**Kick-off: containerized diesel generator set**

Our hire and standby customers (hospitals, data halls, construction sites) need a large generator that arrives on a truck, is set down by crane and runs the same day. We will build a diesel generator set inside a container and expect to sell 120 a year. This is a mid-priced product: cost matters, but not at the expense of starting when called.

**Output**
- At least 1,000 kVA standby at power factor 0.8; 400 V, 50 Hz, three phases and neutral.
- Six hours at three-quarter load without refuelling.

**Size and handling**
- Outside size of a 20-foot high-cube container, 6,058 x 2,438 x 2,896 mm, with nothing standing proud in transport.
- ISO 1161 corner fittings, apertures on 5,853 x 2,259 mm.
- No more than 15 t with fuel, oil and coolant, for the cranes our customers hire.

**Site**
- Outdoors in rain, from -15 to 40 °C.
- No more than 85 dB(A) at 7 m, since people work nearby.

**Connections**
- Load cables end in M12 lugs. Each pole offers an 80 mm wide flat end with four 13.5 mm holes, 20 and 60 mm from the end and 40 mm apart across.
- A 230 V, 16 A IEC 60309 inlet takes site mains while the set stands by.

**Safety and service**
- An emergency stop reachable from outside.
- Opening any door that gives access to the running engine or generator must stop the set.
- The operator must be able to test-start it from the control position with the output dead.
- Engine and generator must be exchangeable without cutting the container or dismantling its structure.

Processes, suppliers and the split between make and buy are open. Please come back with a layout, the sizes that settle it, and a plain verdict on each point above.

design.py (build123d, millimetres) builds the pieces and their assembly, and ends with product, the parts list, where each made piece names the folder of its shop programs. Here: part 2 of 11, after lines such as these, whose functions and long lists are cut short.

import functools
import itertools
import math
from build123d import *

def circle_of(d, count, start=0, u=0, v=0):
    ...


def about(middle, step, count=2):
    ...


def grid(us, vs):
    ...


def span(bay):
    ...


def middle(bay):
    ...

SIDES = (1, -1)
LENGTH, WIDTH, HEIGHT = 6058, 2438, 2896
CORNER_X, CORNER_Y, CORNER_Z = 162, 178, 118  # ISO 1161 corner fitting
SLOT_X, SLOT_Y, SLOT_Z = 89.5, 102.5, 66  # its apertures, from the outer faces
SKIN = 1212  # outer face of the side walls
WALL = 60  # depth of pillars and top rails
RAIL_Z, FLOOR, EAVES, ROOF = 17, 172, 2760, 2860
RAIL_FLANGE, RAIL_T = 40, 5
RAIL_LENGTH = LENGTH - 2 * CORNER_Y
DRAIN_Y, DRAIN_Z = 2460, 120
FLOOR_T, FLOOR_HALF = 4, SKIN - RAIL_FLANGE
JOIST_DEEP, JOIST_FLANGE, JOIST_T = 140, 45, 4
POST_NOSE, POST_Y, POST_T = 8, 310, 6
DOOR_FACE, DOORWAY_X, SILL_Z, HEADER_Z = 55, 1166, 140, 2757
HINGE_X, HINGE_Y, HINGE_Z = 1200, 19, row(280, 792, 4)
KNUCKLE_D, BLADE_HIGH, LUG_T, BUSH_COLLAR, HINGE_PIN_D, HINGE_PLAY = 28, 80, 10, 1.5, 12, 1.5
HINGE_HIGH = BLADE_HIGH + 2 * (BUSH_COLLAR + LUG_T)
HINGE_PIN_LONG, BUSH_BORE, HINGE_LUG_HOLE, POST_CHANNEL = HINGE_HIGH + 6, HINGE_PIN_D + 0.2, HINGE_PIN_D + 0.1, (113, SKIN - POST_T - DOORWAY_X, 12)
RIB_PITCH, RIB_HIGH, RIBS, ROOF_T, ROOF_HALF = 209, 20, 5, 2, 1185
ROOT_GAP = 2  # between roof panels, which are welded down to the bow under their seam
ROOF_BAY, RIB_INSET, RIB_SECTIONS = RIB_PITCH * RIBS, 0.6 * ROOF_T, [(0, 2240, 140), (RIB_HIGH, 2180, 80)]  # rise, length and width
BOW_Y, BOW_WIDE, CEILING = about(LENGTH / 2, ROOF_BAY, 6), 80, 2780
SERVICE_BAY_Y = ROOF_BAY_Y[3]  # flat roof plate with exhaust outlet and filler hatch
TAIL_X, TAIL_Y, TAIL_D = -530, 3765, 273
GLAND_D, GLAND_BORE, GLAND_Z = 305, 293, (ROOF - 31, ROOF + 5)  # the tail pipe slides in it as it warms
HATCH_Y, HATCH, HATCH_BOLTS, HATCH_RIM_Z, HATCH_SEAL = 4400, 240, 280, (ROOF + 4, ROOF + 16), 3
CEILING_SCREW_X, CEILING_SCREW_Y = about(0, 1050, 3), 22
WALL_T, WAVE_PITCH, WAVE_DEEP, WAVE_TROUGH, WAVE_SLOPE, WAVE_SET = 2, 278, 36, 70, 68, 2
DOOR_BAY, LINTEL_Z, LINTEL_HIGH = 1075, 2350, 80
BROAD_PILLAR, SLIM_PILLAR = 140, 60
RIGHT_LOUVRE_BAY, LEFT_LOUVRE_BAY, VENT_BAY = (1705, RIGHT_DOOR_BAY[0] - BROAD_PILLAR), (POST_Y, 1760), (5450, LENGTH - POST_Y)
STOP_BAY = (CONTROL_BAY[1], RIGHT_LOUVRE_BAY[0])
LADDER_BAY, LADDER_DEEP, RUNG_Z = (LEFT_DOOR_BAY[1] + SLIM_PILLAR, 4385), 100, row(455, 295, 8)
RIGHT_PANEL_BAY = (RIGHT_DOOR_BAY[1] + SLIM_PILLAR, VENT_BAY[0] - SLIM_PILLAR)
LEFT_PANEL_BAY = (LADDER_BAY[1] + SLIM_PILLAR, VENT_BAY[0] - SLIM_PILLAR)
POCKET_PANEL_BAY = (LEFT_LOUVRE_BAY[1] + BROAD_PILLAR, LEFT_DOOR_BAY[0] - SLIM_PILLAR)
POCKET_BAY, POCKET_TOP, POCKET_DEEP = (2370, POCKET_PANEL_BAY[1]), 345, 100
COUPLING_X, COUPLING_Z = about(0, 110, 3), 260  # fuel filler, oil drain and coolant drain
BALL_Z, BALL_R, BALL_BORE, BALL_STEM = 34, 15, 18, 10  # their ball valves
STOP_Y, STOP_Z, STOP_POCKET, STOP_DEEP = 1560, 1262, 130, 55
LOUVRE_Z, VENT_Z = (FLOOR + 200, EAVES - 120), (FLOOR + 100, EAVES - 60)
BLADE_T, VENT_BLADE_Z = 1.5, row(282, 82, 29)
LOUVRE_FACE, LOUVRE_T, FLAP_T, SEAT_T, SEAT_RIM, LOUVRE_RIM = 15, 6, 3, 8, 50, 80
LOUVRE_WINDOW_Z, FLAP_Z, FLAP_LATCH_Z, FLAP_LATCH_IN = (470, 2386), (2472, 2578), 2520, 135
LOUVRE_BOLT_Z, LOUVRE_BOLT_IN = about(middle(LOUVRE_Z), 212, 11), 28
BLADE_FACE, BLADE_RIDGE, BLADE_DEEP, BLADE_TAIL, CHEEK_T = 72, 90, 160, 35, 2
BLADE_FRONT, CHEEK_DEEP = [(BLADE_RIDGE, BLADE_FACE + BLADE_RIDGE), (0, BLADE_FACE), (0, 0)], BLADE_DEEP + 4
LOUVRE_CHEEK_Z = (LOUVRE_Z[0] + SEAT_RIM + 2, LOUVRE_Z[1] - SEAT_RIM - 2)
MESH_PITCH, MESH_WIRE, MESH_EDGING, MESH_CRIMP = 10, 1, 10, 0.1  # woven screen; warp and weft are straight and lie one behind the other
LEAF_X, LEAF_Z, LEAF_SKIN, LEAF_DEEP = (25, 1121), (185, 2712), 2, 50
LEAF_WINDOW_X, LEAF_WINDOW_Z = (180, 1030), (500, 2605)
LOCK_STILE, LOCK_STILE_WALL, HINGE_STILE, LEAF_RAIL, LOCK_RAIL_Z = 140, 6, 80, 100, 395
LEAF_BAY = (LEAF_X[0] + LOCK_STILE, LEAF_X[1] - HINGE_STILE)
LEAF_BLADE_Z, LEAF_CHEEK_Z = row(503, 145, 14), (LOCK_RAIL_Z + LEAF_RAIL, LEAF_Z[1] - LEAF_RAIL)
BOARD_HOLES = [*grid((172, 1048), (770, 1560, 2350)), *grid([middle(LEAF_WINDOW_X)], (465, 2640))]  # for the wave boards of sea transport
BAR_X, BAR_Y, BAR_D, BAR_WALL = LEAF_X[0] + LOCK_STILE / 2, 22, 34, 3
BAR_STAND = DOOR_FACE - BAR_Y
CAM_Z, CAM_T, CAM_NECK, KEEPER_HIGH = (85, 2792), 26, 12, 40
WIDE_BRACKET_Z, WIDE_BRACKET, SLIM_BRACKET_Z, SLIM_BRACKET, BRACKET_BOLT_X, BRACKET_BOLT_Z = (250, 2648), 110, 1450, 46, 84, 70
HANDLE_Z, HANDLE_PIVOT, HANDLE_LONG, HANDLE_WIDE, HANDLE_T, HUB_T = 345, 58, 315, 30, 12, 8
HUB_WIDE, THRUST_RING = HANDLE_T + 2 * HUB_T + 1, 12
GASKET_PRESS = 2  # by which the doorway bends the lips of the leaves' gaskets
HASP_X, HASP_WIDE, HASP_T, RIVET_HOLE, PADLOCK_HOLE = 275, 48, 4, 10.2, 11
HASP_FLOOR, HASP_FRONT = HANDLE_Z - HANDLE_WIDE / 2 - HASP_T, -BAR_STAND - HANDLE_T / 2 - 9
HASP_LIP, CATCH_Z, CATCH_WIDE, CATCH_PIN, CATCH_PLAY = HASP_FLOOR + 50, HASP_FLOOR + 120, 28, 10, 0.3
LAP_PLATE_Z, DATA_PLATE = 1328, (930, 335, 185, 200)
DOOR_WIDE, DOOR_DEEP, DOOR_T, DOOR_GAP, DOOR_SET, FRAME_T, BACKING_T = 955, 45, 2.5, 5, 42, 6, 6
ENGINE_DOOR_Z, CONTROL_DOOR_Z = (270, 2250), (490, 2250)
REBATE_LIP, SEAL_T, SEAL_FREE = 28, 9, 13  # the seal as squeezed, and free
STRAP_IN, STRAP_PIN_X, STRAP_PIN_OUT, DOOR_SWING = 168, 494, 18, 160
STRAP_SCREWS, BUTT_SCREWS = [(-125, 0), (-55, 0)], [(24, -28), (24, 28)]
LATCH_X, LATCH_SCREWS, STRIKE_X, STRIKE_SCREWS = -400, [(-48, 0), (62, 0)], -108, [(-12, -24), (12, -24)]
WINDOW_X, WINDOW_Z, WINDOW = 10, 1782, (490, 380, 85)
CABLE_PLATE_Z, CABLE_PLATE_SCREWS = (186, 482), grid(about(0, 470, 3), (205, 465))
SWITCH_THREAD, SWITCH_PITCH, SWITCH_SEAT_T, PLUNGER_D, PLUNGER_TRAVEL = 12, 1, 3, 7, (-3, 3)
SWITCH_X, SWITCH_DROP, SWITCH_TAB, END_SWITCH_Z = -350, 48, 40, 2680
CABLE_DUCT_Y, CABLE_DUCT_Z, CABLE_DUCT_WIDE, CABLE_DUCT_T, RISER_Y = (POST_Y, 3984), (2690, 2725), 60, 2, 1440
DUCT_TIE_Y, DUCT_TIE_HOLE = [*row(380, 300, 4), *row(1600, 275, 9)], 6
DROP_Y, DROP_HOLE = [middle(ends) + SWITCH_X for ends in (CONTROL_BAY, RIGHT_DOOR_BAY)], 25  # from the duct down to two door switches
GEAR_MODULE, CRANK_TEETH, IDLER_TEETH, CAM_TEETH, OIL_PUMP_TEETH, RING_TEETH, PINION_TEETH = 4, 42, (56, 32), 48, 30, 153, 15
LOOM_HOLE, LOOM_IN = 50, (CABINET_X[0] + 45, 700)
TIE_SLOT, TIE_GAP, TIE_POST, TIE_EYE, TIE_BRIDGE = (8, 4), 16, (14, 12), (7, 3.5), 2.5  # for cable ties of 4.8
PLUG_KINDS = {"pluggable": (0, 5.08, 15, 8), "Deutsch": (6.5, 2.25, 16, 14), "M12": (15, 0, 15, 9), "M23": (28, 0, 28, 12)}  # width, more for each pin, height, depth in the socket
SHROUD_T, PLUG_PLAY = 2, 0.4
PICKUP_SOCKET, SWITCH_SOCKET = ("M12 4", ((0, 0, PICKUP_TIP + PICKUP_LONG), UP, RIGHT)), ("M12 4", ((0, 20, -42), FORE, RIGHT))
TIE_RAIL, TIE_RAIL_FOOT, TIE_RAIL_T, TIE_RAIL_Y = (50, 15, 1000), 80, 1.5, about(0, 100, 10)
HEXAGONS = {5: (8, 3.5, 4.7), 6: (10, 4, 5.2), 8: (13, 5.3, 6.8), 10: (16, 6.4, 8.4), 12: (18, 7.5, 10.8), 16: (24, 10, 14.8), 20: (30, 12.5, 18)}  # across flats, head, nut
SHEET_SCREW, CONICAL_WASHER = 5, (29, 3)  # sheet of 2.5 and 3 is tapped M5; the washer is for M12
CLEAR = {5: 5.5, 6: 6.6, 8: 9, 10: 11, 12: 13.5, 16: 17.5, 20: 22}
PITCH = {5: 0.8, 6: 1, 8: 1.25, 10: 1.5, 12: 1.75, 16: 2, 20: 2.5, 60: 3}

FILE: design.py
LINER_HOLE = 6.5  # for M5 in the large lining sheets
BEND = 1.25  # inside radius of a fold, in sheet thicknesses
FORGING_DRAFT, CAST_STOCK, CAST_FILLET = math.tan(math.radians(7)), 3, 5
CUT = Mode.SUBTRACT


# ---------------------------------------------------------------- sketches
def outline(*points):
    """A face through corners (u, v) or (u, v, radius)."""
    corners = [Vector(p[0], p[1]) for p in points]
    ends, edges = [], []
    for k, (point, here) in enumerate(zip(points, corners)):
        radius = point[2] if len(point) > 2 else 0
        if not radius:
            ends.append((here, here, None))
            continue
        back, on = (corners[k - 1] - here).normalized(), (corners[(k + 1) % len(corners)] - here).normalized()
        half = math.acos(back.dot(on)) / 2
        start, end = (here + way * (radius / math.tan(half)) for way in (back, on))
        crown = here + (back + on).normalized() * (radius / math.sin(half) - radius)
        ends.append((start, end, Edge.make_three_point_arc(start, crown, end)))
    for (_, end, arc), (start, _, _) in zip(ends, ends[1:] + ends[:1]):
        edges += [arc] if arc else []
        edges += [Edge.make_line(end, start)] if (start - end).length > 1e-6 else []
    return Face(Wire(edges))


def rect(u0, u1, v0, v1, radius=0):
    return outline((u0, v0, radius), (u1, v0, radius), (u1, v1, radius), (u0, v1, radius))


def oblong(u, v, wide, high, radius=0):
    return rect(u - wide / 2, u + wide / 2, v - high / 2, v + high / 2, radius)


def disc(d, u=0, v=0):
    return Face(Wire.make_circle(d / 2, Plane((u, v, 0))))


def pierced(face, holes):
    return Face(face.outer_wire(), [hole.outer_wire() for hole in holes])


def ring(outer, inner, u=0, v=0):
    return pierced(disc(outer, u, v), [disc(inner, u, v)])


def hexagon(flats, u=0, v=0):
    return outline(*circle_of(flats / math.cos(math.pi / 6), 6, 0, u, v))


def gear(teeth, aim=0, u=0, v=0):
    """A spur gear with flanks of 20 degrees and 0.3 of backlash; one tooth points along the angle aim."""
    pitch, pressure = GEAR_MODULE * teeth / 2, math.radians(20)
    base, root, tip = pitch * math.cos(pressure), pitch - 1.25 * GEAR_MODULE, pitch + GEAR_MODULE

    def flank(r, k, side):
        roll = math.acos(min(base / r, 1))
        half = (math.pi * GEAR_MODULE - 0.3) / 4 / pitch + math.tan(pressure) - pressure - math.tan(roll) + roll
        return circle_of(2 * r, 1, aim + 360 * k / teeth + side * math.degrees(half), u, v)[0]

    flanks = [[flank(r, k, side) for r in (root, pitch, tip)[::-side]] for k in range(teeth) for side in (-1, 1)]
    return Face(Wire([edge for a, b in zip(flanks, flanks[1:] + flanks[:1]) for edge in (Edge.make_three_point_arc(*a), Edge.make_line(a[2], b[0]))]))


def driven_gear(teeth, aim, u=0, v=0):
    """It has a gap toward the driver's tooth that points along aim."""
    return gear(teeth, aim + 180 + 180 / teeth, u, v)


def hollow(u0, u1, v0, v1, wall):
    """A cold-formed box section."""
    return pierced(rect(u0, u1, v0, v1, 2 * wall), [rect(u0 + wall, u1 - wall, v0 + wall, v1 - wall, wall)])


def rolled_channel(u0, u1, v0, v1, t):
    """A stock channel with its back on v0 and its two legs reaching to v1; its corners are drawn sharp."""
    return outline((u0, v1), (u0, v0), (u1, v0), (u1, v1), (u1 - t, v1), (u1 - t, v0 + t), (u0 + t, v0 + t), (u0 + t, v1))


def folded(points, t):
    """The section of a sheet that lies to the left of the line through points; a third number is a bend's inside radius."""
    line = [Vector(p[0], p[1]) for p in points]
    ways = [(b - a).normalized() for a, b in zip(line, line[1:])]
    near, far = [], []
    for point, here, a, b in zip(points, line, ways[:1] + ways, ways + ways[-1:]):
        across = here + Vector(-a.Y - b.Y, a.X + b.X) * (t / (1 + a.dot(b)))
        turn, inside = a.cross(b).Z, point[2] if len(point) > 2 else BEND * t
        bent = abs(turn) > 1e-6
        near.append((here.X, here.Y, bent * (inside + t * (turn > 0))))
        far.append((across.X, across.Y, bent * (inside + t * (turn < 0))))
    return outline(*near, *far[::-1])


def channel(u0, u1, v0, v1, t):
    """A folded channel with its back on v0 and its two legs reaching to v1."""
    return folded([(u0, v1), (u0, v0), (u1, v0), (u1, v1)][::1 if v1 > v0 else -1], t)


# ---------------------------------------------------------------- features of the part being built
VIEWS = {"X": (Plane.YZ, Vector(1, 0, 0)), "Y": (Plane.XZ, Vector(0, 1, 0)), "Z": (Plane.XY, Vector(0, 0, 1))}


def pads(axis, starts, length, sketch, mode=Mode.ADD):
    """Extrudes one sketch or several along an axis, from each of the starts. A sketch is in (y, z) for X, (x, z) for Y and (x, y) for Z."""
    plane, way = VIEWS[axis]
    faces = [Pos(way * start) * (plane * face) for start in starts for face in (sketch if isinstance(sketch, list) else [sketch])]
    extrude(faces, amount=abs(length), dir=way * math.copysign(1, length), mode=mode)


def pad(axis, start, end, sketch, mode=Mode.ADD):
    pads(axis, [start], end - start, sketch, mode)


def drill(axis, start, end, d, places):
    pad(axis, start, end, [disc(d, u, v) for u, v in places], CUT)


def tapped(axis, mouth, end, d, places):
    """Blind threads from mouth to end; the core hole runs three pitches further."""
    drill(axis, mouth, end, d, places)
    drill(axis, end, end + math.copysign(3 * PITCH[d], end - mouth), d - PITCH[d], places)


def drillings(d, *runs):
    """Straight, from point to point of each run."""
    legs = [(Vector(a), Vector(b) - Vector(a)) for run in runs for a, b in zip(run, run[1:])]
    return [Solid.make_cylinder(d / 2, way.length, Plane(start, z_dir=way)) for start, way in legs]


def passages(d, *runs):
    add(drillings(d, *runs), mode=CUT)


def turned(axis, profile, u=0, v=0, mode=Mode.ADD):
    """Revolves corners (radius, along[, rounding]) about a line along the axis through (u, v)."""
    plane, way = VIEWS[axis]
    centre = plane.from_local_coords((u, v))
    revolve(Plane(centre, plane.x_dir, plane.x_dir.cross(way)) * outline(*profile), Axis(centre, way), mode=mode)


def piped(points, d, wall, radius, mode=Mode.ADD):
    """Sweeps a tube, or a rod if wall is 0, through points with bends of one radius."""
    corners = [Vector(p) for p in points]
    ways = [(b - a).normalized() for a, b in zip(corners, corners[1:])]
    edges, last = [], corners[0]
    for here, a, b in zip(corners[1:], ways, ways[1:]):
        lead = radius * math.tan(math.acos(a.dot(b)) / 2)
        edges += [Edge.make_line(last, here - a * lead), Edge.make_tangent_arc(here - a * lead, a, here + b * lead)]
        last = here + b * lead
    section = ring(d, d - 2 * wall) if wall else disc(d)
    sweep(Plane(corners[0], z_dir=ways[0]) * section, Wire([*edges, Edge.make_line(last, corners[-1])]), mode=mode)


def tray(wide, z0, z1, deep, t):
    """A sheet on y = 0 with four flanges folded toward +y and relieved corners."""
    relief = (BEND + 1) * t + 0.5
    pad("Z", z0 + relief, z1 - relief, channel(-wide / 2, wide / 2, 0, deep, t))
    pad("X", relief - wide / 2, wide / 2 - relief, folded([(deep, z1), (0, z1), (0, z0), (deep, z0)], t))


def seated(seat):
    at, out, way = seat
    return Plane(at, way, out)


def seats_of(ties):
    return [seated(seat) for seats in ties.values() for seat in seats]


def tie_slots(ties, t):
    """Two slots at each seat leave a bridge in the sheet, for a cable tie."""
    extrude([seat.offset(1) * oblong(0, v, *TIE_SLOT) for seat in seats_of(ties) for v in about(0, TIE_GAP)], amount=-t - 2, mode=CUT)


def tie_posts(ties, high):
    """A post under each seat, with an eye for a cable tie."""
    (long, wide), (eye_long, eye_high) = TIE_POST, TIE_EYE
    side = Plane.XZ * pierced(rect(*about(0, long), -high, 0, 1), [oblong(0, -TIE_BRIDGE - eye_high / 2, eye_long, eye_high)])
    extrude([seat * side for seat in seats_of(ties)], amount=wide / 2, both=True)


def socket(plug, seat, long=0):
    """The pocket that takes a plug, with its mouth at the seat, in a shroud of this length."""
    kind, count, inward = plug.split()[0], int(plug.split()[-1]), -Vector(seat[1])
    wide, more, high, deep = PLUG_KINDS[kind]
    wide += more * (count + count % 2 * (kind == "Deutsch"))
    pocket, shroud = (oblong(0, 0, wide + by, high + by, by / 2) if more else disc(wide + by) for by in (PLUG_PLAY, 2 * SHROUD_T))
    pins = grid(about(0, (wide - 2) / count, count), [0]) if more else circle_of(wide / 4, count)
    if long:
        extrude(seated(seat) * shroud, amount=long, dir=inward)
    extrude(seated(seat) * pocket, amount=deep, dir=inward, mode=CUT)
    extrude([seated(seat).offset(-1) * oblong(*pin, 1.2, 1.2) for pin in pins], amount=deep, dir=inward)


def terminal_studs(d, seats):
    add([seated(seat) * make_earth_stud(d) for seat in seats])


def stock(axis, start, end, sketch):
    """A piece of one section: a sawn length, a flat blank or a plain folding."""
    with BuildPart() as piece:
        pad(axis, start, end, sketch)
    return piece.part


def lathed(axis, profile):
    """A piece that is one revolved profile."""
    with BuildPart() as piece:
        turned(axis, profile)
    return piece.part


def stepped(steps, chamfer_by):
    """The outside of a shaft from its diameters, each with its two ends; both ends of the shaft are chamfered."""
    (r0, y0), *corners, (r1, y1) = [(d / 2, y) for d, *ends in steps for y in ends]
    run = math.copysign(chamfer_by, y1 - y0)
    return [(r0 - chamfer_by, y0), (r0, y0 + run), *corners, (r1, y1 - run), (r1 - chamfer_by, y1)]


# ---------------------------------------------------------------- standard parts
@functools.cache
def make_bolt(d, length):
    with BuildPart() as bolt:
        pad("Z", 0, HEXAGONS[d][1], hexagon(HEXAGONS[d][0]))
        pad("Z", -length, 0, disc(d))
    return bolt.part


@functools.cache
def make_nut(d):
    return stock("Z", 0, HEXAGONS[d][2], pierced(hexagon(HEXAGONS[d][0]), [disc(d)]))


@functools.cache
def make_button_screw(d, length):
    with BuildPart() as screw:
        turned("Z", [(0, -length), (d / 2, -length), (d / 2, 0), (0.875 * d, 0), (0.8 * d, 0.22 * d), (0.4 * d, 0.55 * d), (0, 0.55 * d)])
        pad("Z", 0.2 * d, d, hexagon(0.63 * d), CUT)
    return screw.part


def make_sheet_screw(length):
    r = SHEET_SCREW / 2
    with BuildPart() as screw:
        turned("Z", [(0, -length), (r, -length), (r, 0), (4.75, 0), (4.75, 2.1), (3, 3.7), (0, 3.7)])
        pad("Z", 1.5, 4, [oblong(0, 0, 5, 1), oblong(0, 0, 1, 5)], CUT)
    return screw.part


def make_contact_bolt(length):
    """M12 with a captive conical washer, which keeps a copper joint pressed as it warms and cools."""
    (d, t), (flats, head, _) = CONICAL_WASHER, HEXAGONS[12]
    with BuildPart() as bolt:
        turned("Z", [(0, t - length), (6, t - length), (6, 0), (d / 2, 0), (d / 2, t), (0, t)])
        pad("Z", t, t + head, hexagon(flats))
    return bolt.part


def make_earth_stud(d):
    flats, _, nut = HEXAGONS[d]
    with BuildPart() as stud:
        turned("Z", [(0, 0), (1.25 * d, 0), (1.25 * d, d), (d / 2, d), (d / 2, 2.5 * d), (0, 2.5 * d)])
        pad("Z", d, d + nut, hexagon(flats))
    return stud.part


# ---------------------------------------------------------------- container frame
def make_corner_fitting(hand, top):
    """ISO 1161. The origin is the outer corner; the body lies toward -x for hand 1, and hangs down if it is a top fitting."""
    x, z = -hand, -1 if top else 1
    with BuildPart() as fitting:
        pad("Z", 0, z * CORNER_Z, rect(0, x * CORNER_X, 0, CORNER_Y))
        chamfer(fitting.edges(), 4)
        pad("Z", z * 28.5, z * 106, rect(x * 20, x * 150, 20, 167, 10), CUT)
        pad("Z", 0, z * 30, oblong(x * SLOT_X, SLOT_Y, 63.5, 124.5, 28), CUT)
        pad("X", 0, x * 21, oblong(SLOT_Y, z * SLOT_Z, 51, 79.5, 25.5), CUT)
        pad("Y", 0, 21, oblong(x * SLOT_X, z * SLOT_Z, *((63.5, 73, 30) if top else (51, 79.5, 25.5))), CUT)
    return fitting.part


# Wall pieces have x along the wall, y inward from its outer face and z from the ground.
def make_bottom_rail():
    with BuildPart() as rail:
        pad("X", -RAIL_LENGTH / 2, RAIL_LENGTH / 2, folded([(0, RAIL_Z), (RAIL_FLANGE, RAIL_Z), (RAIL_FLANGE, FLOOR), (0, FLOOR)], RAIL_T))
        drill("Y", 0, RAIL_FLANGE, 22, [(DRAIN_Y - LENGTH / 2, DRAIN_Z)])
    return rail.part


def wall_rail(length, z0, z1):
    return stock("X", -length / 2, length / 2, hollow(0, WALL, z0, z1, 3))


def make_top_rail():
    return wall_rail(RAIL_LENGTH, EAVES, ROOF)


def make_crossmember():
    return stock("X", -FLOOR_HALF, FLOOR_HALF, rolled_channel(*about(0, JOIST_DEEP), *about(0, JOIST_FLANGE), JOIST_T))


def make_floor_bearer():
    return stock("X", -FLOOR_HALF, FLOOR_HALF, hollow(-40, 40, FLOOR - FLOOR_T - JOIST_DEEP, FLOOR - FLOOR_T, JOIST_T))


def make_floor_plate():
    return stock("Z", -FLOOR_T, 0, oblong(0, 0, FLOOR_HALF, RAIL_LENGTH))


def make_door_sill():
    with BuildPart() as sill:
        pad("X", -DOORWAY_X, DOORWAY_X, folded([(CORNER_Y, SILL_Z), (DOOR_FACE, SILL_Z), (DOOR_FACE, RAIL_Z), (DOOR_FACE + 50, RAIL_Z)], RAIL_T))
        pad("Y", 0, CORNER_Y, [rect(s * (WIDTH / 2 - CORNER_X), s * SKIN, 0, CORNER_Z) for s in SIDES], CUT)
    return sill.part


def make_door_header():
    with BuildPart() as header:
        pad("X", -DOORWAY_X, DOORWAY_X, channel(DOOR_FACE, CORNER_Y - 6, HEADER_Z, ROOF, 4))
        pad("Y", 0, CORNER_Y, [rect(s * (WIDTH / 2 - CORNER_X), s * SKIN, HEIGHT - CORNER_Z, HEIGHT) for s in SIDES], CUT)
    return header.part


def make_header_plate():
    with BuildPart() as plate:
        pad("Z", ROOF, ROOF + 3, rect(-ROOF_HALF, ROOF_HALF, POST_NOSE, BOW_Y[0]))
        pad("Z", ROOF, HEIGHT, [rect(s * (WIDTH / 2 - CORNER_X), s * SKIN, 0, CORNER_Y) for s in SIDES], CUT)
    return plate.part


def corner_post(hand):
    """The outer pressing, notched for the side rails and the four hinges."""
    with BuildPart() as post:
        pad("Z", CORNER_Z, HEIGHT - CORNER_Z, folded([(0, POST_NOSE), (0, POST_Y), (-WALL, POST_Y)], POST_T))
        pad("X", -WALL, 0, [rect(CORNER_Y, POST_Y, 0, FLOOR), rect(CORNER_Y, POST_Y, EAVES, HEIGHT)], CUT)
        pad("X", -WALL, 0, [rect(0, DOOR_FACE, *about(z, HINGE_HIGH + 1)) for z in HINGE_Z], CUT)
        if hand < 0:
            mirror(about=Plane.YZ, mode=Mode.REPLACE)
    return post.part


def make_right_post():
    return corner_post(1)


def make_left_post():
    return corner_post(-1)


def make_post_channel():
    """Rolled channel, which closes the post."""
    wide, deep, t = POST_CHANNEL
    with BuildPart() as inner:
        pad("Z", CORNER_Z, HEIGHT - CORNER_Z, rect(*about(0, wide), 0, deep))
        pad("Z", 0, HEIGHT, rect(*about(0, wide - 2 * t), t, deep), CUT)
    return inner.part


def make_hinge_lug():
    r, reach = KNUCKLE_D / 2, DOOR_FACE - HINGE_Y
    return stock("Z", -LUG_T / 2, LUG_T / 2, pierced(outline((-r, reach), (-r, -r, r), (r, -r, r), (r, reach)), [disc(HINGE_LUG_HOLE)]))


def make_roof_bow():
    with BuildPart() as bow:
        pad("X", WALL - SKIN, SKIN - WALL, hollow(-BOW_WIDE / 2, BOW_WIDE / 2, CEILING, ROOF, 3))
        drill("Z", CEILING, CEILING + 3, SHEET_SCREW, grid(CEILING_SCREW_X, about(0, 2 * CEILING_SCREW_Y)))
    return bow.part


def roof_ribs(z, inset):
    """Die-stamped ribs that run out before the top rails."""
    return [Solid.make_loft([(Pos(0, y, z + rise) * oblong(0, 0, long - inset, wide - inset, wide / 2 - 10 - inset / 2)).outer_wire() for rise, long, wide in RIB_SECTIONS], ruled=True)
            for y in about(0, RIB_PITCH, RIBS)]


def make_roof_panel():
    with BuildPart() as panel:
        pad("Z", 0, ROOF_T, oblong(0, 0, 2 * ROOF_HALF, ROOF_BAY - ROOT_GAP))
        add(roof_ribs(ROOF_T, 0))
        add(roof_ribs(0, RIB_INSET), mode=CUT)
    return panel.part


def service_openings(more=0):
    return [disc(GLAND_D + more, TAIL_X, TAIL_Y - SERVICE_BAY_Y), oblong(0, HATCH_Y - SERVICE_BAY_Y, HATCH + more, HATCH + more, 20)]


def make_roof_plate():
    return stock("Z", 0, 4, pierced(oblong(0, 0, 2 * ROOF_HALF, ROOF_BAY), service_openings()))


def make_roof_gland():
    return stock("Z", *GLAND_Z, ring(GLAND_D, GLAND_BORE))


def make_gland_packing():
    return stock("Z", *GLAND_Z, ring(GLAND_BORE, TAIL_D))  # three turns of 12 x 12, drawn as squeezed to 10


def hatch_face(bolt_hole, *openings):
    return pierced(oblong(0, 0, HATCH_BOLTS + 40, HATCH_BOLTS + 40, 20), [*openings, *(disc(bolt_hole, *p) for p in grid(*[about(0, HATCH_BOLTS)] * 2))])


def make_hatch_rim():
    """It holds the threads, so that no bolt goes through the roof."""
    return stock("Z", *HATCH_RIM_Z, hatch_face(8, oblong(0, 0, HATCH, HATCH, 20)))


def make_filler_hatch():
    return stock("Z", 0, 3, hatch_face(CLEAR[8]))


def make_hatch_gasket():
    return stock("Z", 0, HATCH_SEAL, hatch_face(CLEAR[8], oblong(0, 0, HATCH, HATCH, 20)))


def make_roof_pad():
    return stock("X", -185, 185, rect(4, 24, ROOF, ROOF + 25))


def pillar(wide):
    return stock("Z", FLOOR, EAVES, hollow(-wide / 2, wide / 2, 0, WALL, 3))


def make_broad_pillar():
    return pillar(BROAD_PILLAR)


def make_slim_pillar():
    return pillar(SLIM_PILLAR)


def make_stop_pillar():
    with BuildPart() as post:
        pad("Z", FLOOR, EAVES, channel(*about(0, span(STOP_BAY)), 0, WALL, 3))
        pad("Y", 0, 3, oblong(STOP_Y - middle(STOP_BAY), STOP_Z, STOP_POCKET - 6, STOP_POCKET - 6, 6), CUT)
    return post.part


def make_stop_pocket():
    with BuildPart() as pocket:
        tray(STOP_POCKET, -STOP_POCKET / 2, STOP_POCKET / 2, STOP_DEEP - 3, 2)
        pad("Y", 0, 2, [disc(22.5), rect(-1.7, 1.7, 0, 13)], CUT)  # 22 mm hole with its key notch, IEC 60947-5-1
    return pocket.part


def make_service_pocket():
    with BuildPart() as pocket:
        tray(span(POCKET_BAY), FLOOR, POCKET_TOP, POCKET_DEEP, 3)
        drill("Y", 0, 3, 34, grid(COUPLING_X, [COUPLING_Z]))
    return pocket.part


def make_ball_valve():
    """A weld-in valve with a hose tail behind the wall, and a plug in its mouth."""
    r = BALL_BORE / 2
    with BuildPart() as valve:
        turned("Z", [(0, 66), (21, 66), (21, 0), (16.8, 0), (16.8, -14), (12.5, -14), (12.5, -45), (r, -45), (r, 58), (0, 58)])
        pad("Z", 66, 80, hexagon(32))
        pad("Y", 0, 32, disc(2 * BALL_STEM, 0, BALL_Z))
        with Locations((0, 0, BALL_Z)):
            Sphere(BALL_R + 0.3, mode=CUT)
        drill("Y", 0, 32, BALL_STEM + 0.1, [(0, BALL_Z)])
    return valve.part


def make_valve_ball():
    """With its stem and wing handle; it stands shut."""
    with BuildPart() as ball:
        with Locations((0, 0, BALL_Z)):
            Sphere(BALL_R, rotation=(0, 90, 0))
        pad("Y", 0, 34, disc(BALL_STEM, 0, BALL_Z))
        pad("Y", 32.2, 44, oblong(0, BALL_Z, 58, 14, 5))
        drill("X", -BALL_R, BALL_R, BALL_BORE, [(0, BALL_Z)])
    return ball.part


def waves(wide):
    """The section of a wall sheet, which begins with a trough at its left edge."""
    trough, crest = WAVE_SET + WAVE_DEEP, WAVE_SET
    wave = [(0, trough), (WAVE_TROUGH, trough), (WAVE_TROUGH + WAVE_SLOPE, crest), (WAVE_PITCH - WAVE_SLOPE, crest)]
    knots = [(start + u, v) for start in range(0, wide, WAVE_PITCH) for u, v in wave if start + u < wide - 18]
    knots = knots[:-1] if knots[-1][1] == knots[-2][1] else knots
    return folded([(u - wide / 2, v) for u, v in [*knots, (wide, knots[-1][1])]], WALL_T)


def corrugated(wide, z0, z1):
    pad("Z", z0, z1, waves(wide))


def make_right_panel():
    with BuildPart() as panel:
        corrugated(span(RIGHT_PANEL_BAY), FLOOR, EAVES)
    return panel.part


def make_left_panel():
    with BuildPart() as panel:
        corrugated(span(LEFT_PANEL_BAY), FLOOR, EAVES)
    return panel.part


def make_pocket_panel():
    edge = -span(POCKET_PANEL_BAY) / 2
    with BuildPart() as panel:
        corrugated(span(POCKET_PANEL_BAY), FLOOR, EAVES)
        pad("Y", 0, WALL, rect(edge, edge + span(POCKET_BAY), FLOOR, POCKET_TOP), CUT)
    return panel.part


def make_transom_panel():
    with BuildPart() as panel:
        corrugated(DOOR_BAY, LINTEL_Z + LINTEL_HIGH, EAVES)
    return panel.part


def make_door_lintel():
    return wall_rail(DOOR_BAY, LINTEL_Z, LINTEL_Z + LINTEL_HIGH)


def make_right_louvre_sill():
    return wall_rail(span(RIGHT_LOUVRE_BAY), FLOOR, LOUVRE_Z[0])


def make_left_louvre_sill():
    return wall_rail(span(LEFT_LOUVRE_BAY), FLOOR, LOUVRE_Z[0])


def make_right_louvre_head():
    return wall_rail(span(RIGHT_LOUVRE_BAY), LOUVRE_Z[1], EAVES)


def make_left_louvre_head():
    return wall_rail(span(LEFT_LOUVRE_BAY), LOUVRE_Z[1], EAVES)


def make_vent_sill():
    return wall_rail(span(VENT_BAY), FLOOR, VENT_Z[0])


def make_vent_head():
    return wall_rail(span(VENT_BAY), VENT_Z[1], EAVES)


def make_vent_blade():
    return stock("X", *about(0, span(VENT_BAY)), folded([(38, 104), (38, 78), (0, 40), (0, 0)], BLADE_T))


def make_ladder_well():
    return stock("Z", FLOOR, EAVES, channel(*about(0, span(LADDER_BAY)), LADDER_DEEP, 0, 3))


def make_ladder_cap():
    return stock("Z", EAVES, EAVES + 3, rect(*about(0, span(LADDER_BAY)), WALL, LADDER_DEEP))


def make_ladder_rung():
    return stock("X", *about(0, span(LADDER_BAY) - 6), hollow(0, 30, -15, 15, 2))

# ---------------------------------------------------------------- intake louvres
def louvre_bolts(wide):
    rows = (LOUVRE_Z[0] + LOUVRE_BOLT_IN, LOUVRE_Z[1] - LOUVRE_BOLT_IN)
    return grid(about(0, wide - 2 * LOUVRE_BOLT_IN - 14), LOUVRE_BOLT_Z) + grid(about(0, round(wide / 5.6), 5), rows)


def louvre_seat(wide):
    with BuildPart() as seat:
        pad("Y", 0, SEAT_T, rect(*about(0, wide), *LOUVRE_Z))
        pad("Y", 0, SEAT_T, oblong(0, middle(LOUVRE_Z), wide - 2 * SEAT_RIM, span(LOUVRE_Z) - 2 * SEAT_RIM, 3), CUT)
        drill("Y", 0, SEAT_T, 8, louvre_bolts(wide))
    return seat.part


def make_right_louvre_seat():
    return louvre_seat(span(RIGHT_LOUVRE_BAY))


def make_left_louvre_seat():
    return louvre_seat(span(LEFT_LOUVRE_BAY))


def louvre_frame(wide):
    clear = about(0, wide - 2 * LOUVRE_RIM)
    with BuildPart() as frame:
        pad("Y", -LOUVRE_T, 0, oblong(0, middle(LOUVRE_Z), wide - 10, span(LOUVRE_Z) - 10, 5))
        pad("Y", -LOUVRE_T, 0, [rect(*clear, *LOUVRE_WINDOW_Z, 3), rect(*clear, FLAP_Z[0] - 12, FLAP_Z[0] + 20, 3)], CUT)  # window, and slot for the wave board
        drill("Y", -LOUVRE_T, 0, CLEAR[8] + 1, louvre_bolts(wide))
        drill("Y", -LOUVRE_T, 0, 6, grid(about(0, wide - 2 * FLAP_LATCH_IN), [FLAP_LATCH_Z]))
    return frame.part


def make_right_louvre_frame():
    return louvre_frame(span(RIGHT_LOUVRE_BAY))


def make_left_louvre_frame():
    return louvre_frame(span(LEFT_LOUVRE_BAY))


def slot_cover(wide):
    with BuildPart() as cover:
        pad("Y", -LOUVRE_T - FLAP_T, -LOUVRE_T, rect(*about(0, wide - 2 * LOUVRE_RIM), *FLAP_Z, 4))
        drill("Y", -LOUVRE_T - FLAP_T, 0, CLEAR[6], grid(about(0, wide - 2 * FLAP_LATCH_IN), [FLAP_LATCH_Z]))
    return cover.part


def make_right_slot_cover():
    return slot_cover(span(RIGHT_LOUVRE_BAY))


def make_left_slot_cover():
    return slot_cover(span(LEFT_LOUVRE_BAY))


def make_cover_fastener():
    with BuildPart() as fastener:
        pad("Z", 0, 8, oblong(0, 0, 52, 70, 6))
        pad("Z", 3, 8, [oblong(0, v, 36, 20, 4) for v in (-16, 16)], CUT)
        pad("Z", -10, 0, disc(6))
    return fastener.part


def louvre_blade(length):
    """A chevron, whose ridge stands behind the face of the next blade: it sheds rain and leaves sound no straight way out."""
    with BuildPart() as blade:
        pad("X", *about(0, length), folded([(BLADE_DEEP, BLADE_TAIL), *BLADE_FRONT], BLADE_T))
    return blade.part


def make_right_louvre_blade():
    return louvre_blade(span(RIGHT_LOUVRE_BAY) - 2 * LOUVRE_RIM)


def make_left_louvre_blade():
    return louvre_blade(span(LEFT_LOUVRE_BAY) - 2 * LOUVRE_RIM)


def make_louvre_cheek():
    return stock("X", -CHEEK_T / 2, CHEEK_T / 2, rect(0, CHEEK_DEEP, *LOUVRE_CHEEK_Z))


def mesh_gaps(ends, wire):
    """The gaps between a screen's wires, each from edge to edge."""
    return [about(at, MESH_PITCH - wire) for at in about(middle(ends), MESH_PITCH, int(span(ends) / MESH_PITCH))]


def make_mesh(clear, levels, wire=MESH_WIRE):
    """A fine wire screen in a flat edging."""
    sides, weft = about(0, clear + 2 * CHEEK_T), CHEEK_DEEP + wire + MESH_CRIMP
    panel, (across, up) = rect(*sides, *levels), ((a + MESH_EDGING, b - MESH_EDGING) for a, b in (sides, levels))
    with BuildPart() as mesh:
        pad("Y", CHEEK_DEEP + wire, weft, pierced(panel, [oblong(0, middle(up), span(across) + 2 * wire, span(up) + 2 * wire)]))
        pad("Y", CHEEK_DEEP, CHEEK_DEEP + wire, pierced(panel, [rect(*gap, *up) for gap in mesh_gaps(across, wire)]))
        pad("Y", weft, weft + wire, pierced(panel, [rect(*across, *gap) for gap in mesh_gaps(up, wire)]))
    return mesh.part


# ---------------------------------------------------------------- end doors; y = 0 is the leaf's outer face
def make_leaf_skin():
    with BuildPart() as skin:
        pad("Y", -LEAF_SKIN / 2, LEAF_SKIN / 2, pierced(rect(*LEAF_X, *LEAF_Z), [rect(*LEAF_WINDOW_X, *LEAF_WINDOW_Z, 3)]))
        drill("Y", -LEAF_SKIN, LEAF_SKIN, 10, BOARD_HOLES)
        drill("Y", -LEAF_SKIN, LEAF_SKIN, 8, [(BAR_X + x, z) for x, z in bracket_bolts()])  # tapped as one with the stile, once the two are welded
    return skin.part


def bracket_bolts():
    return grid(about(0, BRACKET_BOLT_X), [*about(WIDE_BRACKET_Z[0], BRACKET_BOLT_Z), SLIM_BRACKET_Z, *about(WIDE_BRACKET_Z[1], BRACKET_BOLT_Z)])


def make_lock_stile():
    with BuildPart() as stile:
        pad("Z", *LEAF_Z, hollow(*about(0, LOCK_STILE), 0, LEAF_DEEP, LOCK_STILE_WALL))
        drill("Y", 0, LOCK_STILE_WALL, 8, bracket_bolts())
    return stile.part


def make_hinge_stile():
    return stock("Z", *LEAF_Z, hollow(*about(0, HINGE_STILE), 0, LEAF_DEEP, 3))


def make_leaf_rail():
    return stock("X", *about(0, span(LEAF_BAY)), hollow(0, LEAF_DEEP, 0, LEAF_RAIL, 3))


def make_leaf_cheek():
    return stock("X", -CHEEK_T / 2, CHEEK_T / 2, rect(0, CHEEK_DEEP, *LEAF_CHEEK_Z))


def make_leaf_blade():
    return louvre_blade(span(LEAF_BAY) - 2 * CHEEK_T)


def make_top_leaf_blade():
    """Its lip closes the louvre up to the top of the leaf."""
    with BuildPart() as blade:
        pad("X", *about(0, span(LEAF_BAY) - 2 * CHEEK_T), folded([(BLADE_RIDGE, LEAF_Z[1] - LEAF_BLADE_Z[-1]), *BLADE_FRONT], BLADE_T))
    return blade.part


def make_leaf_gasket():
    """A frame of double-lip profile, whose root lies on the leaf's edge; z = 0 is its middle."""
    edge, root = (oblong(middle(LEAF_X), 0, span(LEAF_X) + more, span(LEAF_Z) + more) for more in (0, 16))
    doorway_half = rect(0, DOORWAY_X + GASKET_PRESS, *about(0, HEADER_Z - SILL_Z + 2 * GASKET_PRESS))
    with BuildPart() as gasket:
        pad("Y", 0, 30, pierced(doorway_half, [edge]))
        pad("Y", 6, 24, pierced(doorway_half, [root]), CUT)
    return gasket.part


def hinge_parting():
    """The line in which the blade's forging dies meet."""
    return [(-150, DOOR_FACE - HINGE_Y - 5), (-39, DOOR_FACE - HINGE_Y - 5), (-KNUCKLE_D / 2 - 1, 0), (KNUCKLE_D, 0)]


def between_dies(high):
    """The room that tapers by the forging draft to both sides of the hinge blade's parting."""
    ridge, root = high / 2, high / 2 - 30 * FORGING_DRAFT
    return Solid.make_loft([(Plane.YZ.offset(x) * outline((y - 30, -root), (y, -ridge), (y + 30, -root), (y + 30, root), (y, ridge), (y - 30, root))).outer_wire() for x, y in hinge_parting()], ruled=True)


def make_hinge_blade():
    """A stock forging, which comes with its two flanged bushes pressed in."""
    face, r = DOOR_FACE - HINGE_Y, KNUCKLE_D / 2
    arm = outline((-144, face, 2), (-145, face - 5), (-144, face - 10, 2), (-42, face - 10, 10), (-r - 1, -7, 6), (0, -7), (0, 9), (-r - 1, 9, 6), (-36, face, 20))
    with BuildPart() as blade:
        pad("Z", -BLADE_HIGH, BLADE_HIGH, arm)
        add(between_dies(BLADE_HIGH - 2), mode=Mode.INTERSECT)
        pad("Z", -BLADE_HIGH / 2, BLADE_HIGH / 2, disc(KNUCKLE_D))
        pad("Z", *about(0, BLADE_HIGH + 2 * BUSH_COLLAR - HINGE_PLAY), disc(KNUCKLE_D - 4))
        drill("Z", -BLADE_HIGH, BLADE_HIGH, BUSH_BORE, [(0, 0)])
    return blade.part


def make_hinge_pin():
    with BuildPart() as pin:
        Cylinder(HINGE_PIN_D / 2, HINGE_PIN_LONG)
        chamfer(pin.edges().filter_by(GeomType.CIRCLE), 1)
    return pin.part


def make_lap_plate():
    """Laps the left leaf, so that the right one opens first."""
    return stock("Y", -5, 0, rect(-35, 70, *about(LAP_PLATE_Z, 105), 6))


def make_data_plate():
    return stock("Y", -1, 0, oblong(*DATA_PLATE, 4))


# Locking gear: z is the bar's axis, and the handle points along +x when it is locked.
def lock_cam():
    shoulder, shank, ridge = CAM_T / 2 + CAM_NECK, BAR_D / 2 - BAR_WALL / 2, CAM_T / 2
    lobes = outline((-25, 0), (-24, -7, 3), (-12, -7, 6), (-6, -11, 6), (6, -11, 6), (14, -9, 6), (39, -9, 3), (40, 0), (39, 9, 3), (14, 9, 6), (6, 11, 6), (-6, 11, 6), (-12, 7, 6), (-24, 7, 3))
    root = ridge - 12 * FORGING_DRAFT
    with BuildPart() as cam:
        pad("Z", -CAM_T, CAM_T, lobes)
        pad("X", -50, 50, outline((-12, -root), (0, -ridge), (12, -root), (12, root), (0, ridge), (-12, root)), Mode.INTERSECT)
        turned("Z", [(0, 0), (10.5, 0), (10.5, shoulder - 6, 3), (shank, shoulder - 3, 2), (shank, shoulder + 30), (0, shoulder + 30)])
    return cam.part


def make_locking_bar():
    """A stock lock rod: a tube with its cams, thrust rings and handle hub welded on, vented and galvanised as one."""
    ends, cam = about(middle(CAM_Z), span(CAM_Z) - CAM_T - 2 * CAM_NECK), lock_cam()
    rings, root = (WIDE_BRACKET_Z[0] + WIDE_BRACKET / 2, WIDE_BRACKET_Z[1] - WIDE_BRACKET / 2 - THRUST_RING - 0.5), BAR_D / 2 - BAR_WALL
    cheek = pierced(outline((root, -24), (HANDLE_PIVOT + 20, -20, 18), (HANDLE_PIVOT + 20, 20, 18), (root, 24)), [disc(RIVET_HOLE, HANDLE_PIVOT)])
    with BuildPart() as bar:
        pad("Z", *ends, ring(BAR_D, BAR_D - 2 * BAR_WALL))
        add([Pos(0, 0, CAM_Z[0]) * cam, Pos(0, 0, CAM_Z[1]) * Rot(180, 0, 0) * cam])
        pads("Z", rings, THRUST_RING, ring(BAR_D + 10, BAR_D - BAR_WALL))
        pads("Y", (-HUB_WIDE / 2, HUB_WIDE / 2 - HUB_T), HUB_T, Pos(0, HANDLE_Z) * cheek)
        drill("X", -BAR_D, 0, 8, grid([0], about(middle(ends), span(ends) - 80)))
    return bar.part


def make_cam_keeper():
    """The hook takes the cam's lug, and the pad stops its tail."""
    hook = outline((-38, BAR_STAND), (-38, -16, 12), (-13, -16), (-13, -8), (-29, -8, 5.5), (-29, 27, 6), (28, 27, 6), (28, 9), (50, 9, 4), (50, BAR_STAND))
    return stock("Z", -KEEPER_HIGH / 2, KEEPER_HIGH / 2, hook)


def bar_bracket(high, levels):
    r, t = BAR_D / 2 + 0.5, 4
    strap = [(58, BAR_STAND), (r, BAR_STAND), (r, -r, 12), (-r, -r, 12), (-r, BAR_STAND), (-58, BAR_STAND)]
    with BuildPart() as bracket:
        pad("Z", -high / 2, high / 2, folded(strap, t))
        drill("Y", 0, BAR_STAND, CLEAR[8], grid(about(0, BRACKET_BOLT_X), levels))
    return bracket.part


def make_wide_bracket():
    return bar_bracket(WIDE_BRACKET, about(0, BRACKET_BOLT_Z))


def make_slim_bracket():
    return bar_bracket(SLIM_BRACKET, [0])


def make_bar_saddle():
    with BuildPart() as saddle:
        pad("Z", *about(0, SLIM_BRACKET), rect(*about(0, BAR_D), 8, BAR_STAND))
        drill("Z", -SLIM_BRACKET, SLIM_BRACKET, BAR_D + 0.4, [(0, 0)])
    return saddle.part


def make_lock_handle():
    r = HANDLE_WIDE / 2
    return stock("Y", -HANDLE_T / 2, HANDLE_T / 2, pierced(rect(-r - 3, HANDLE_LONG, -r, r, r), [disc(10.5), disc(PADLOCK_HOLE, HASP_X - BAR_X - HANDLE_PIVOT)]))


def make_rivet(d, grip):
    with BuildPart() as rivet:
        crown = [(0.875 * d, 0), (0.6 * d, 0.4 * d), (0, 0.6 * d)]
        turned("Z", [(d / 2, 0), *crown, *((r, -grip - z) for r, z in crown[::-1]), (d / 2, -grip)])
    return rivet.part


def make_handle_hasp():
    """The retainer's plate, with the shouldered rivet of its catch. The handle drops into its hook."""
    top, head = CATCH_Z + 20, -2 * (HASP_T + CATCH_PLAY)
    with BuildPart() as hasp:
        pad("X", *about(0, HASP_WIDE), folded([(HASP_FRONT, HASP_LIP), (HASP_FRONT, HASP_FLOOR), (0, HASP_FLOOR), (0, top)], HASP_T))
        fillet([edge for edge in hasp.edges().filter_by(Axis.Y) if edge.center().Z > HANDLE_Z], 10)
        turned("Y", [(0, -HASP_T), (CATCH_PIN / 2, -HASP_T), (CATCH_PIN / 2, head), (9, head), (9, head - 4, 3.5), (0, head - 4)], 0, CATCH_Z)
        drill("Y", HASP_FRONT, HASP_FRONT + HASP_T, PADLOCK_HOLE, [(0, HANDLE_Z)])
    return hasp.part


def make_handle_catch():
    """It hangs over the handle and swivels aside to free it; a padlock goes through catch, hook and handle."""
    back, front, bridge = -2 * HASP_T - CATCH_PLAY, HASP_FRONT - HASP_T - 1, HASP_LIP + 12
    foot, top = HANDLE_Z - CATCH_WIDE / 2, CATCH_Z + CATCH_WIDE / 2
    with BuildPart() as catch:
        pad("X", -CATCH_WIDE, CATCH_WIDE, folded([(back, top + 1), (back, bridge), (front, bridge), (front, foot - 1)], HASP_T))
        pad("Y", front - 1, 0, rect(*about(0, CATCH_WIDE), foot, top, CATCH_WIDE / 2), Mode.INTERSECT)
        pad("Y", front - 1, 0, [disc(CATCH_PIN + CATCH_PLAY, 0, CATCH_Z), disc(PADLOCK_HOLE, 0, HANDLE_Z)], CUT)
    return catch.part


# ---------------------------------------------------------------- side doors; y = 0 is the face of door and frame
def doorway(levels, more=0):
    gap = DOOR_GAP + more
    return rect(*about(0, DOOR_WIDE + 2 * gap), levels[0] - gap, levels[1] + gap)


def strap_levels(levels):
    return about(middle(levels), span(levels) / 2 - STRAP_IN, 3)


def frame_screws(levels):
    return [(STRAP_PIN_X + u, z + v) for z in strap_levels(levels) for u, v in BUTT_SCREWS] + [(LATCH_X + STRIKE_X + u, middle(levels) + v) for u, v in STRIKE_SCREWS]


def door_screws(levels):
    return [(STRAP_PIN_X + u, z + v) for z in strap_levels(levels) for u, v in STRAP_SCREWS] + [(LATCH_X + u, middle(levels) + v) for u, v in LATCH_SCREWS]


def door_frame(levels):
    pad("Y", 0, FRAME_T, pierced(rect(*about(0, DOOR_BAY), FLOOR, LINTEL_Z), [doorway(levels)]))
    drill("Y", 0, FRAME_T, 6, frame_screws(levels))


def make_engine_door_frame():
    with BuildPart() as frame:
        door_frame(ENGINE_DOOR_Z)
    return frame.part


def make_control_door_frame():
    with BuildPart() as frame:
        door_frame(CONTROL_DOOR_Z)
        pad("Y", 0, FRAME_T, oblong(0, middle(CABLE_PLATE_Z), 860, 210, 20), CUT)  # way out for the load cables
        drill("Y", 0, FRAME_T, 6, CABLE_PLATE_SCREWS)
    return frame.part


def make_cable_plate():
    """A gland plate of aluminium, which single cores don't heat. It is shipped blank, and drilled on site for the load cables and the mains lead."""
    with BuildPart() as plate:
        pad("Y", -3, 0, rect(*about(0, DOOR_WIDE + 30), *CABLE_PLATE_Z, 4))
        drill("Y", -3, 0, CLEAR[6], CABLE_PLATE_SCREWS)
    return plate.part


def rebate(length):
    """Angle behind the frame, on whose lip the seal lies; x = 0 is the edge of the doorway."""
    back = DOOR_DEEP + SEAL_T + 2
    return stock("Z", -length / 2, length / 2, folded([(2, FRAME_T), (2, back), (-REBATE_LIP, back)], 2))


def make_engine_door_rebate():
    return rebate(span(ENGINE_DOOR_Z) + 2 * DOOR_GAP)


def make_control_door_rebate():
    return rebate(span(CONTROL_DOOR_Z) + 2 * DOOR_GAP)


def make_cross_rebate():
    return rebate(DOOR_WIDE + 2 * (DOOR_GAP - REBATE_LIP))


def make_head_rebate():
    """With a tab for the door's switch."""
    t, back, tip = SWITCH_SEAT_T, DOOR_DEEP + SEAL_T + SWITCH_SEAT_T, -SWITCH_DROP - SWITCH_TAB / 2
    near, far = about(-SWITCH_X, SWITCH_TAB)
    with BuildPart() as angle:
        pad("Z", *about(0, DOOR_WIDE + 2 * (DOOR_GAP - REBATE_LIP)), folded([(t, FRAME_T), (t, back), (-REBATE_LIP, back)], t))
        pad("Y", back - t, back, outline((-REBATE_LIP, near), (tip, near, 10), (tip, far, 10), (-REBATE_LIP, far)))
        drill("Y", back - t, back, SWITCH_THREAD, [(-SWITCH_DROP, -SWITCH_X)])
    return angle.part


def make_switch_bracket():
    """Hangs from the door header; y = 0 is the seat of its switch."""
    t, top = SWITCH_SEAT_T, HEADER_Z - END_SWITCH_Z
    with BuildPart() as bracket:
        pad("X", *about(0, SWITCH_TAB), folded([(40, top), (-t, top), (-t, -SWITCH_TAB / 2)], t))
        drill("Y", -t, 0, SWITCH_THREAD, [(0, 0)])
    return bracket.part


def make_door_switch():
    """Its bush is M12 x 1; z = 0 is the face of the lock nut."""
    with BuildPart() as switch:
        pad("Z", -8, 7, disc(SWITCH_THREAD))
        pad("Z", -4, 0, hexagon(17))
        pad("Z", -56, -8, oblong(0, 0, 34, 18, 3))
        drill("Z", -16, 7, PLUNGER_D + 0.1, [(0, 0)])
        drill("Z", PLUNGER_TRAVEL[0] - 19, PLUNGER_TRAVEL[1] - 16, 10.2, [(0, 0)])
        socket(*SWITCH_SOCKET, 12)
    return switch.part


def make_switch_plunger():
    r, tip = PLUNGER_D / 2, SEAL_T + SWITCH_SEAT_T
    return lathed("Z", [(0, -19), (5, -19), (5, -16), (r, -16), (r, tip, 1.5), (0, tip)])


def make_cable_duct():
    """An open channel under the eaves of the right wall, with holes for the riser's grommet, the drops to the door switches, and cable ties."""
    floor, lane = (CABLE_DUCT_Z[0], CABLE_DUCT_Z[0] + CABLE_DUCT_T), WALL + CABLE_DUCT_WIDE / 2
    with BuildPart() as duct:
        pad("X", *CABLE_DUCT_Y, rolled_channel(WALL, WALL + CABLE_DUCT_WIDE, *CABLE_DUCT_Z, CABLE_DUCT_T))
        drill("Z", *floor, LOOM_HOLE, [(RISER_Y, lane)])
        drill("Z", *floor, DROP_HOLE, grid(DROP_Y, [lane]))
        drill("Z", *floor, DUCT_TIE_HOLE, grid(DUCT_TIE_Y, about(lane, TIE_GAP)))
    return duct.part


def make_tie_rail():
    """A hat section, slotted for two rows of cable ties."""
    (wide, high, long), foot = TIE_RAIL, TIE_RAIL_FOOT / 2
    half = [(-foot, 0), (TIE_RAIL_T - wide / 2, 0), (TIE_RAIL_T - wide / 2, high - TIE_RAIL_T)]
    with BuildPart() as rail:
        pad("Y", *about(0, long), folded([*half, *((-x, z) for x, z in half[::-1])], TIE_RAIL_T))
        pad("Z", 0, high, [oblong(x, y, *TIE_SLOT[::-1]) for x, y in grid(about(0, TIE_GAP, 3), TIE_RAIL_Y)], CUT)
    return rail.part


def make_door_seal(levels):
    return stock("Y", DOOR_DEEP + SEAL_T - SEAL_FREE, DOOR_DEEP + SEAL_T, pierced(doorway(levels, -DOOR_GAP), [doorway(levels, 2 - REBATE_LIP)]))


def window(more=0):
    return oblong(WINDOW_X, WINDOW_Z, WINDOW[0] + 2 * more, WINDOW[1] + 2 * more, WINDOW[2] + more)


def door_tray(levels):
    tray(DOOR_WIDE, *levels, DOOR_DEEP - 1.5, DOOR_T)
    drill("Y", 0, DOOR_T, CLEAR[6], door_screws(levels))
    drill("Y", 0, DOOR_T, 18, [(LATCH_X, middle(levels))])


def make_engine_door():
    with BuildPart() as door:
        door_tray(ENGINE_DOOR_Z)
    return door.part


def make_control_door():
    with BuildPart() as door:
        door_tray(CONTROL_DOOR_Z)
        pad("Y", 0, DOOR_T, window(), CUT)
    return door.part


def door_backing(levels):
    """A comb of plate behind the skin, which holds the threads of hinges and latch."""
    (inner, _), (outer, _) = ((STRAP_PIN_X + u, v) for u, v in STRAP_SCREWS)
    low, mid, high = strap_levels(levels)
    with BuildPart() as backing:
        pad("Y", DOOR_T, DOOR_T + BACKING_T, [rect(*about(outer, 30), low, high), *(rect(x - 15, outer + 15, *about(z, 40)) for x, z in ((inner, low), (LATCH_X + LATCH_SCREWS[0][0], mid), (inner, high)))])
        drill("Y", DOOR_T, DOOR_T + BACKING_T, 6, door_screws(levels))
        drill("Y", DOOR_T, DOOR_T + BACKING_T, 18, [(LATCH_X, mid)])
    return backing.part


def make_engine_door_backing():
    return door_backing(ENGINE_DOOR_Z)


def make_control_door_backing():
    return door_backing(CONTROL_DOOR_Z)


def door_back(levels, *openings):
    return stock("Y", DOOR_DEEP - 1.5, DOOR_DEEP, pierced(doorway(levels, -DOOR_GAP), [disc(18, LATCH_X, middle(levels)), *openings]))


def make_engine_door_back():
    return door_back(ENGINE_DOOR_Z)


def make_control_door_back():
    return door_back(CONTROL_DOOR_Z, window(20))


def make_door_wool(levels, *openings):
    return stock("Y", 13.5, DOOR_DEEP - 1.5, pierced(doorway(levels, -DOOR_GAP - DOOR_T), [disc(30, LATCH_X, middle(levels)), *openings]))


def make_window_rubber():
    with BuildPart() as rubber:
        pad("Y", -6, 8, pierced(window(16), [window(-18)]))
        pad("Y", 0, DOOR_T, pierced(window(20), [window()]), CUT)
        pad("Y", -1, 4, window(-8), CUT)
    return rubber.part


def make_window_pane():
    return stock("Y", -1, 4, window(-8))


def make_hinge_butt():
    """Fixed half of a strap hinge, with its pin on x = 0."""
    with BuildPart() as butt:
        pad("Y", -6, 0, rect(-9, 38, -44, 44, 6))
        for z in (-29, 17):
            pad("Z", z, z + 12, outline((-9, -1), (-9, -STRAP_PIN_OUT - 10, 8), (10, -STRAP_PIN_OUT - 10, 8), (10, -1)))
        pad("Z", -20, 20, disc(9.8, 0, -STRAP_PIN_OUT))
        drill("Y", -6, 0, CLEAR[6], BUTT_SCREWS)
    return butt.part


def make_hinge_strap():
    with BuildPart() as strap:
        pad("Y", -6, 0, outline((-150, -15, 10), (-28, -24), (-28, 24), (-150, 15, 10)))
        pad("Z", -16.8, 16.8, outline((-44, -5), (-28, -2), (2, 6 - STRAP_PIN_OUT), (-2, -8 - STRAP_PIN_OUT)))
        pad("Z", -16.8, 16.8, disc(21, 0, -STRAP_PIN_OUT))
        drill("Z", -20, 20, 10, [(0, -STRAP_PIN_OUT)])
        drill("Y", -6, 0, CLEAR[6], STRAP_SCREWS)
    return strap.part


def make_latch_case():
    with BuildPart() as case:
        pad("Y", -6, 0, rect(-64, 80, -28, 28, 14))
        pad("Y", -16, -6, oblong(4, 0, 76, 52, 20))
        drill("Y", -16, 0, 14.2, [(0, 0)])
        drill("Y", -6, 0, CLEAR[6], LATCH_SCREWS)
    return case.part


def make_latch_lever():
    """Its tongue lies in the strike's hook; pressing the grip down lifts it out."""
    with BuildPart() as lever:
        pad("Y", -26, -16.2, outline((-128, -10, 4), (-30, -10), (-18, -21, 8), (85, -19, 20), (110, -9, 20), (190, -8, 7), (190, 8, 7), (110, 9, 20), (85, 19, 20), (-18, 21, 8), (-30, 10), (-128, 10, 4)))
        pad("Y", -34, -26, disc(30))
        pad("Y", -17, DOOR_DEEP + 18, disc(14))
    return lever.part


def make_latch_release():
    with BuildPart() as release:
        pad("Y", DOOR_DEEP + 0.3, DOOR_DEEP + 30, disc(32))
        pad("Y", DOOR_DEEP + 20, DOOR_DEEP + 30, rect(0, 130, -9, 9, 6))
        drill("Y", DOOR_DEEP, DOOR_DEEP + 18, 14, [(0, 0)])
    return release.part


def make_latch_strike():
    with BuildPart() as strike:
        pad("X", -22, 22, outline((0, -34), (0, 30), (-6, 30), (-6, -10), (-26.3, -10), (-26.3, 12), (-30, 24), (-35, 24), (-35, -16), (-6, -16), (-6, -34)))
        drill("Y", -6, 0, CLEAR[6], STRIKE_SCREWS)
    return strike.part
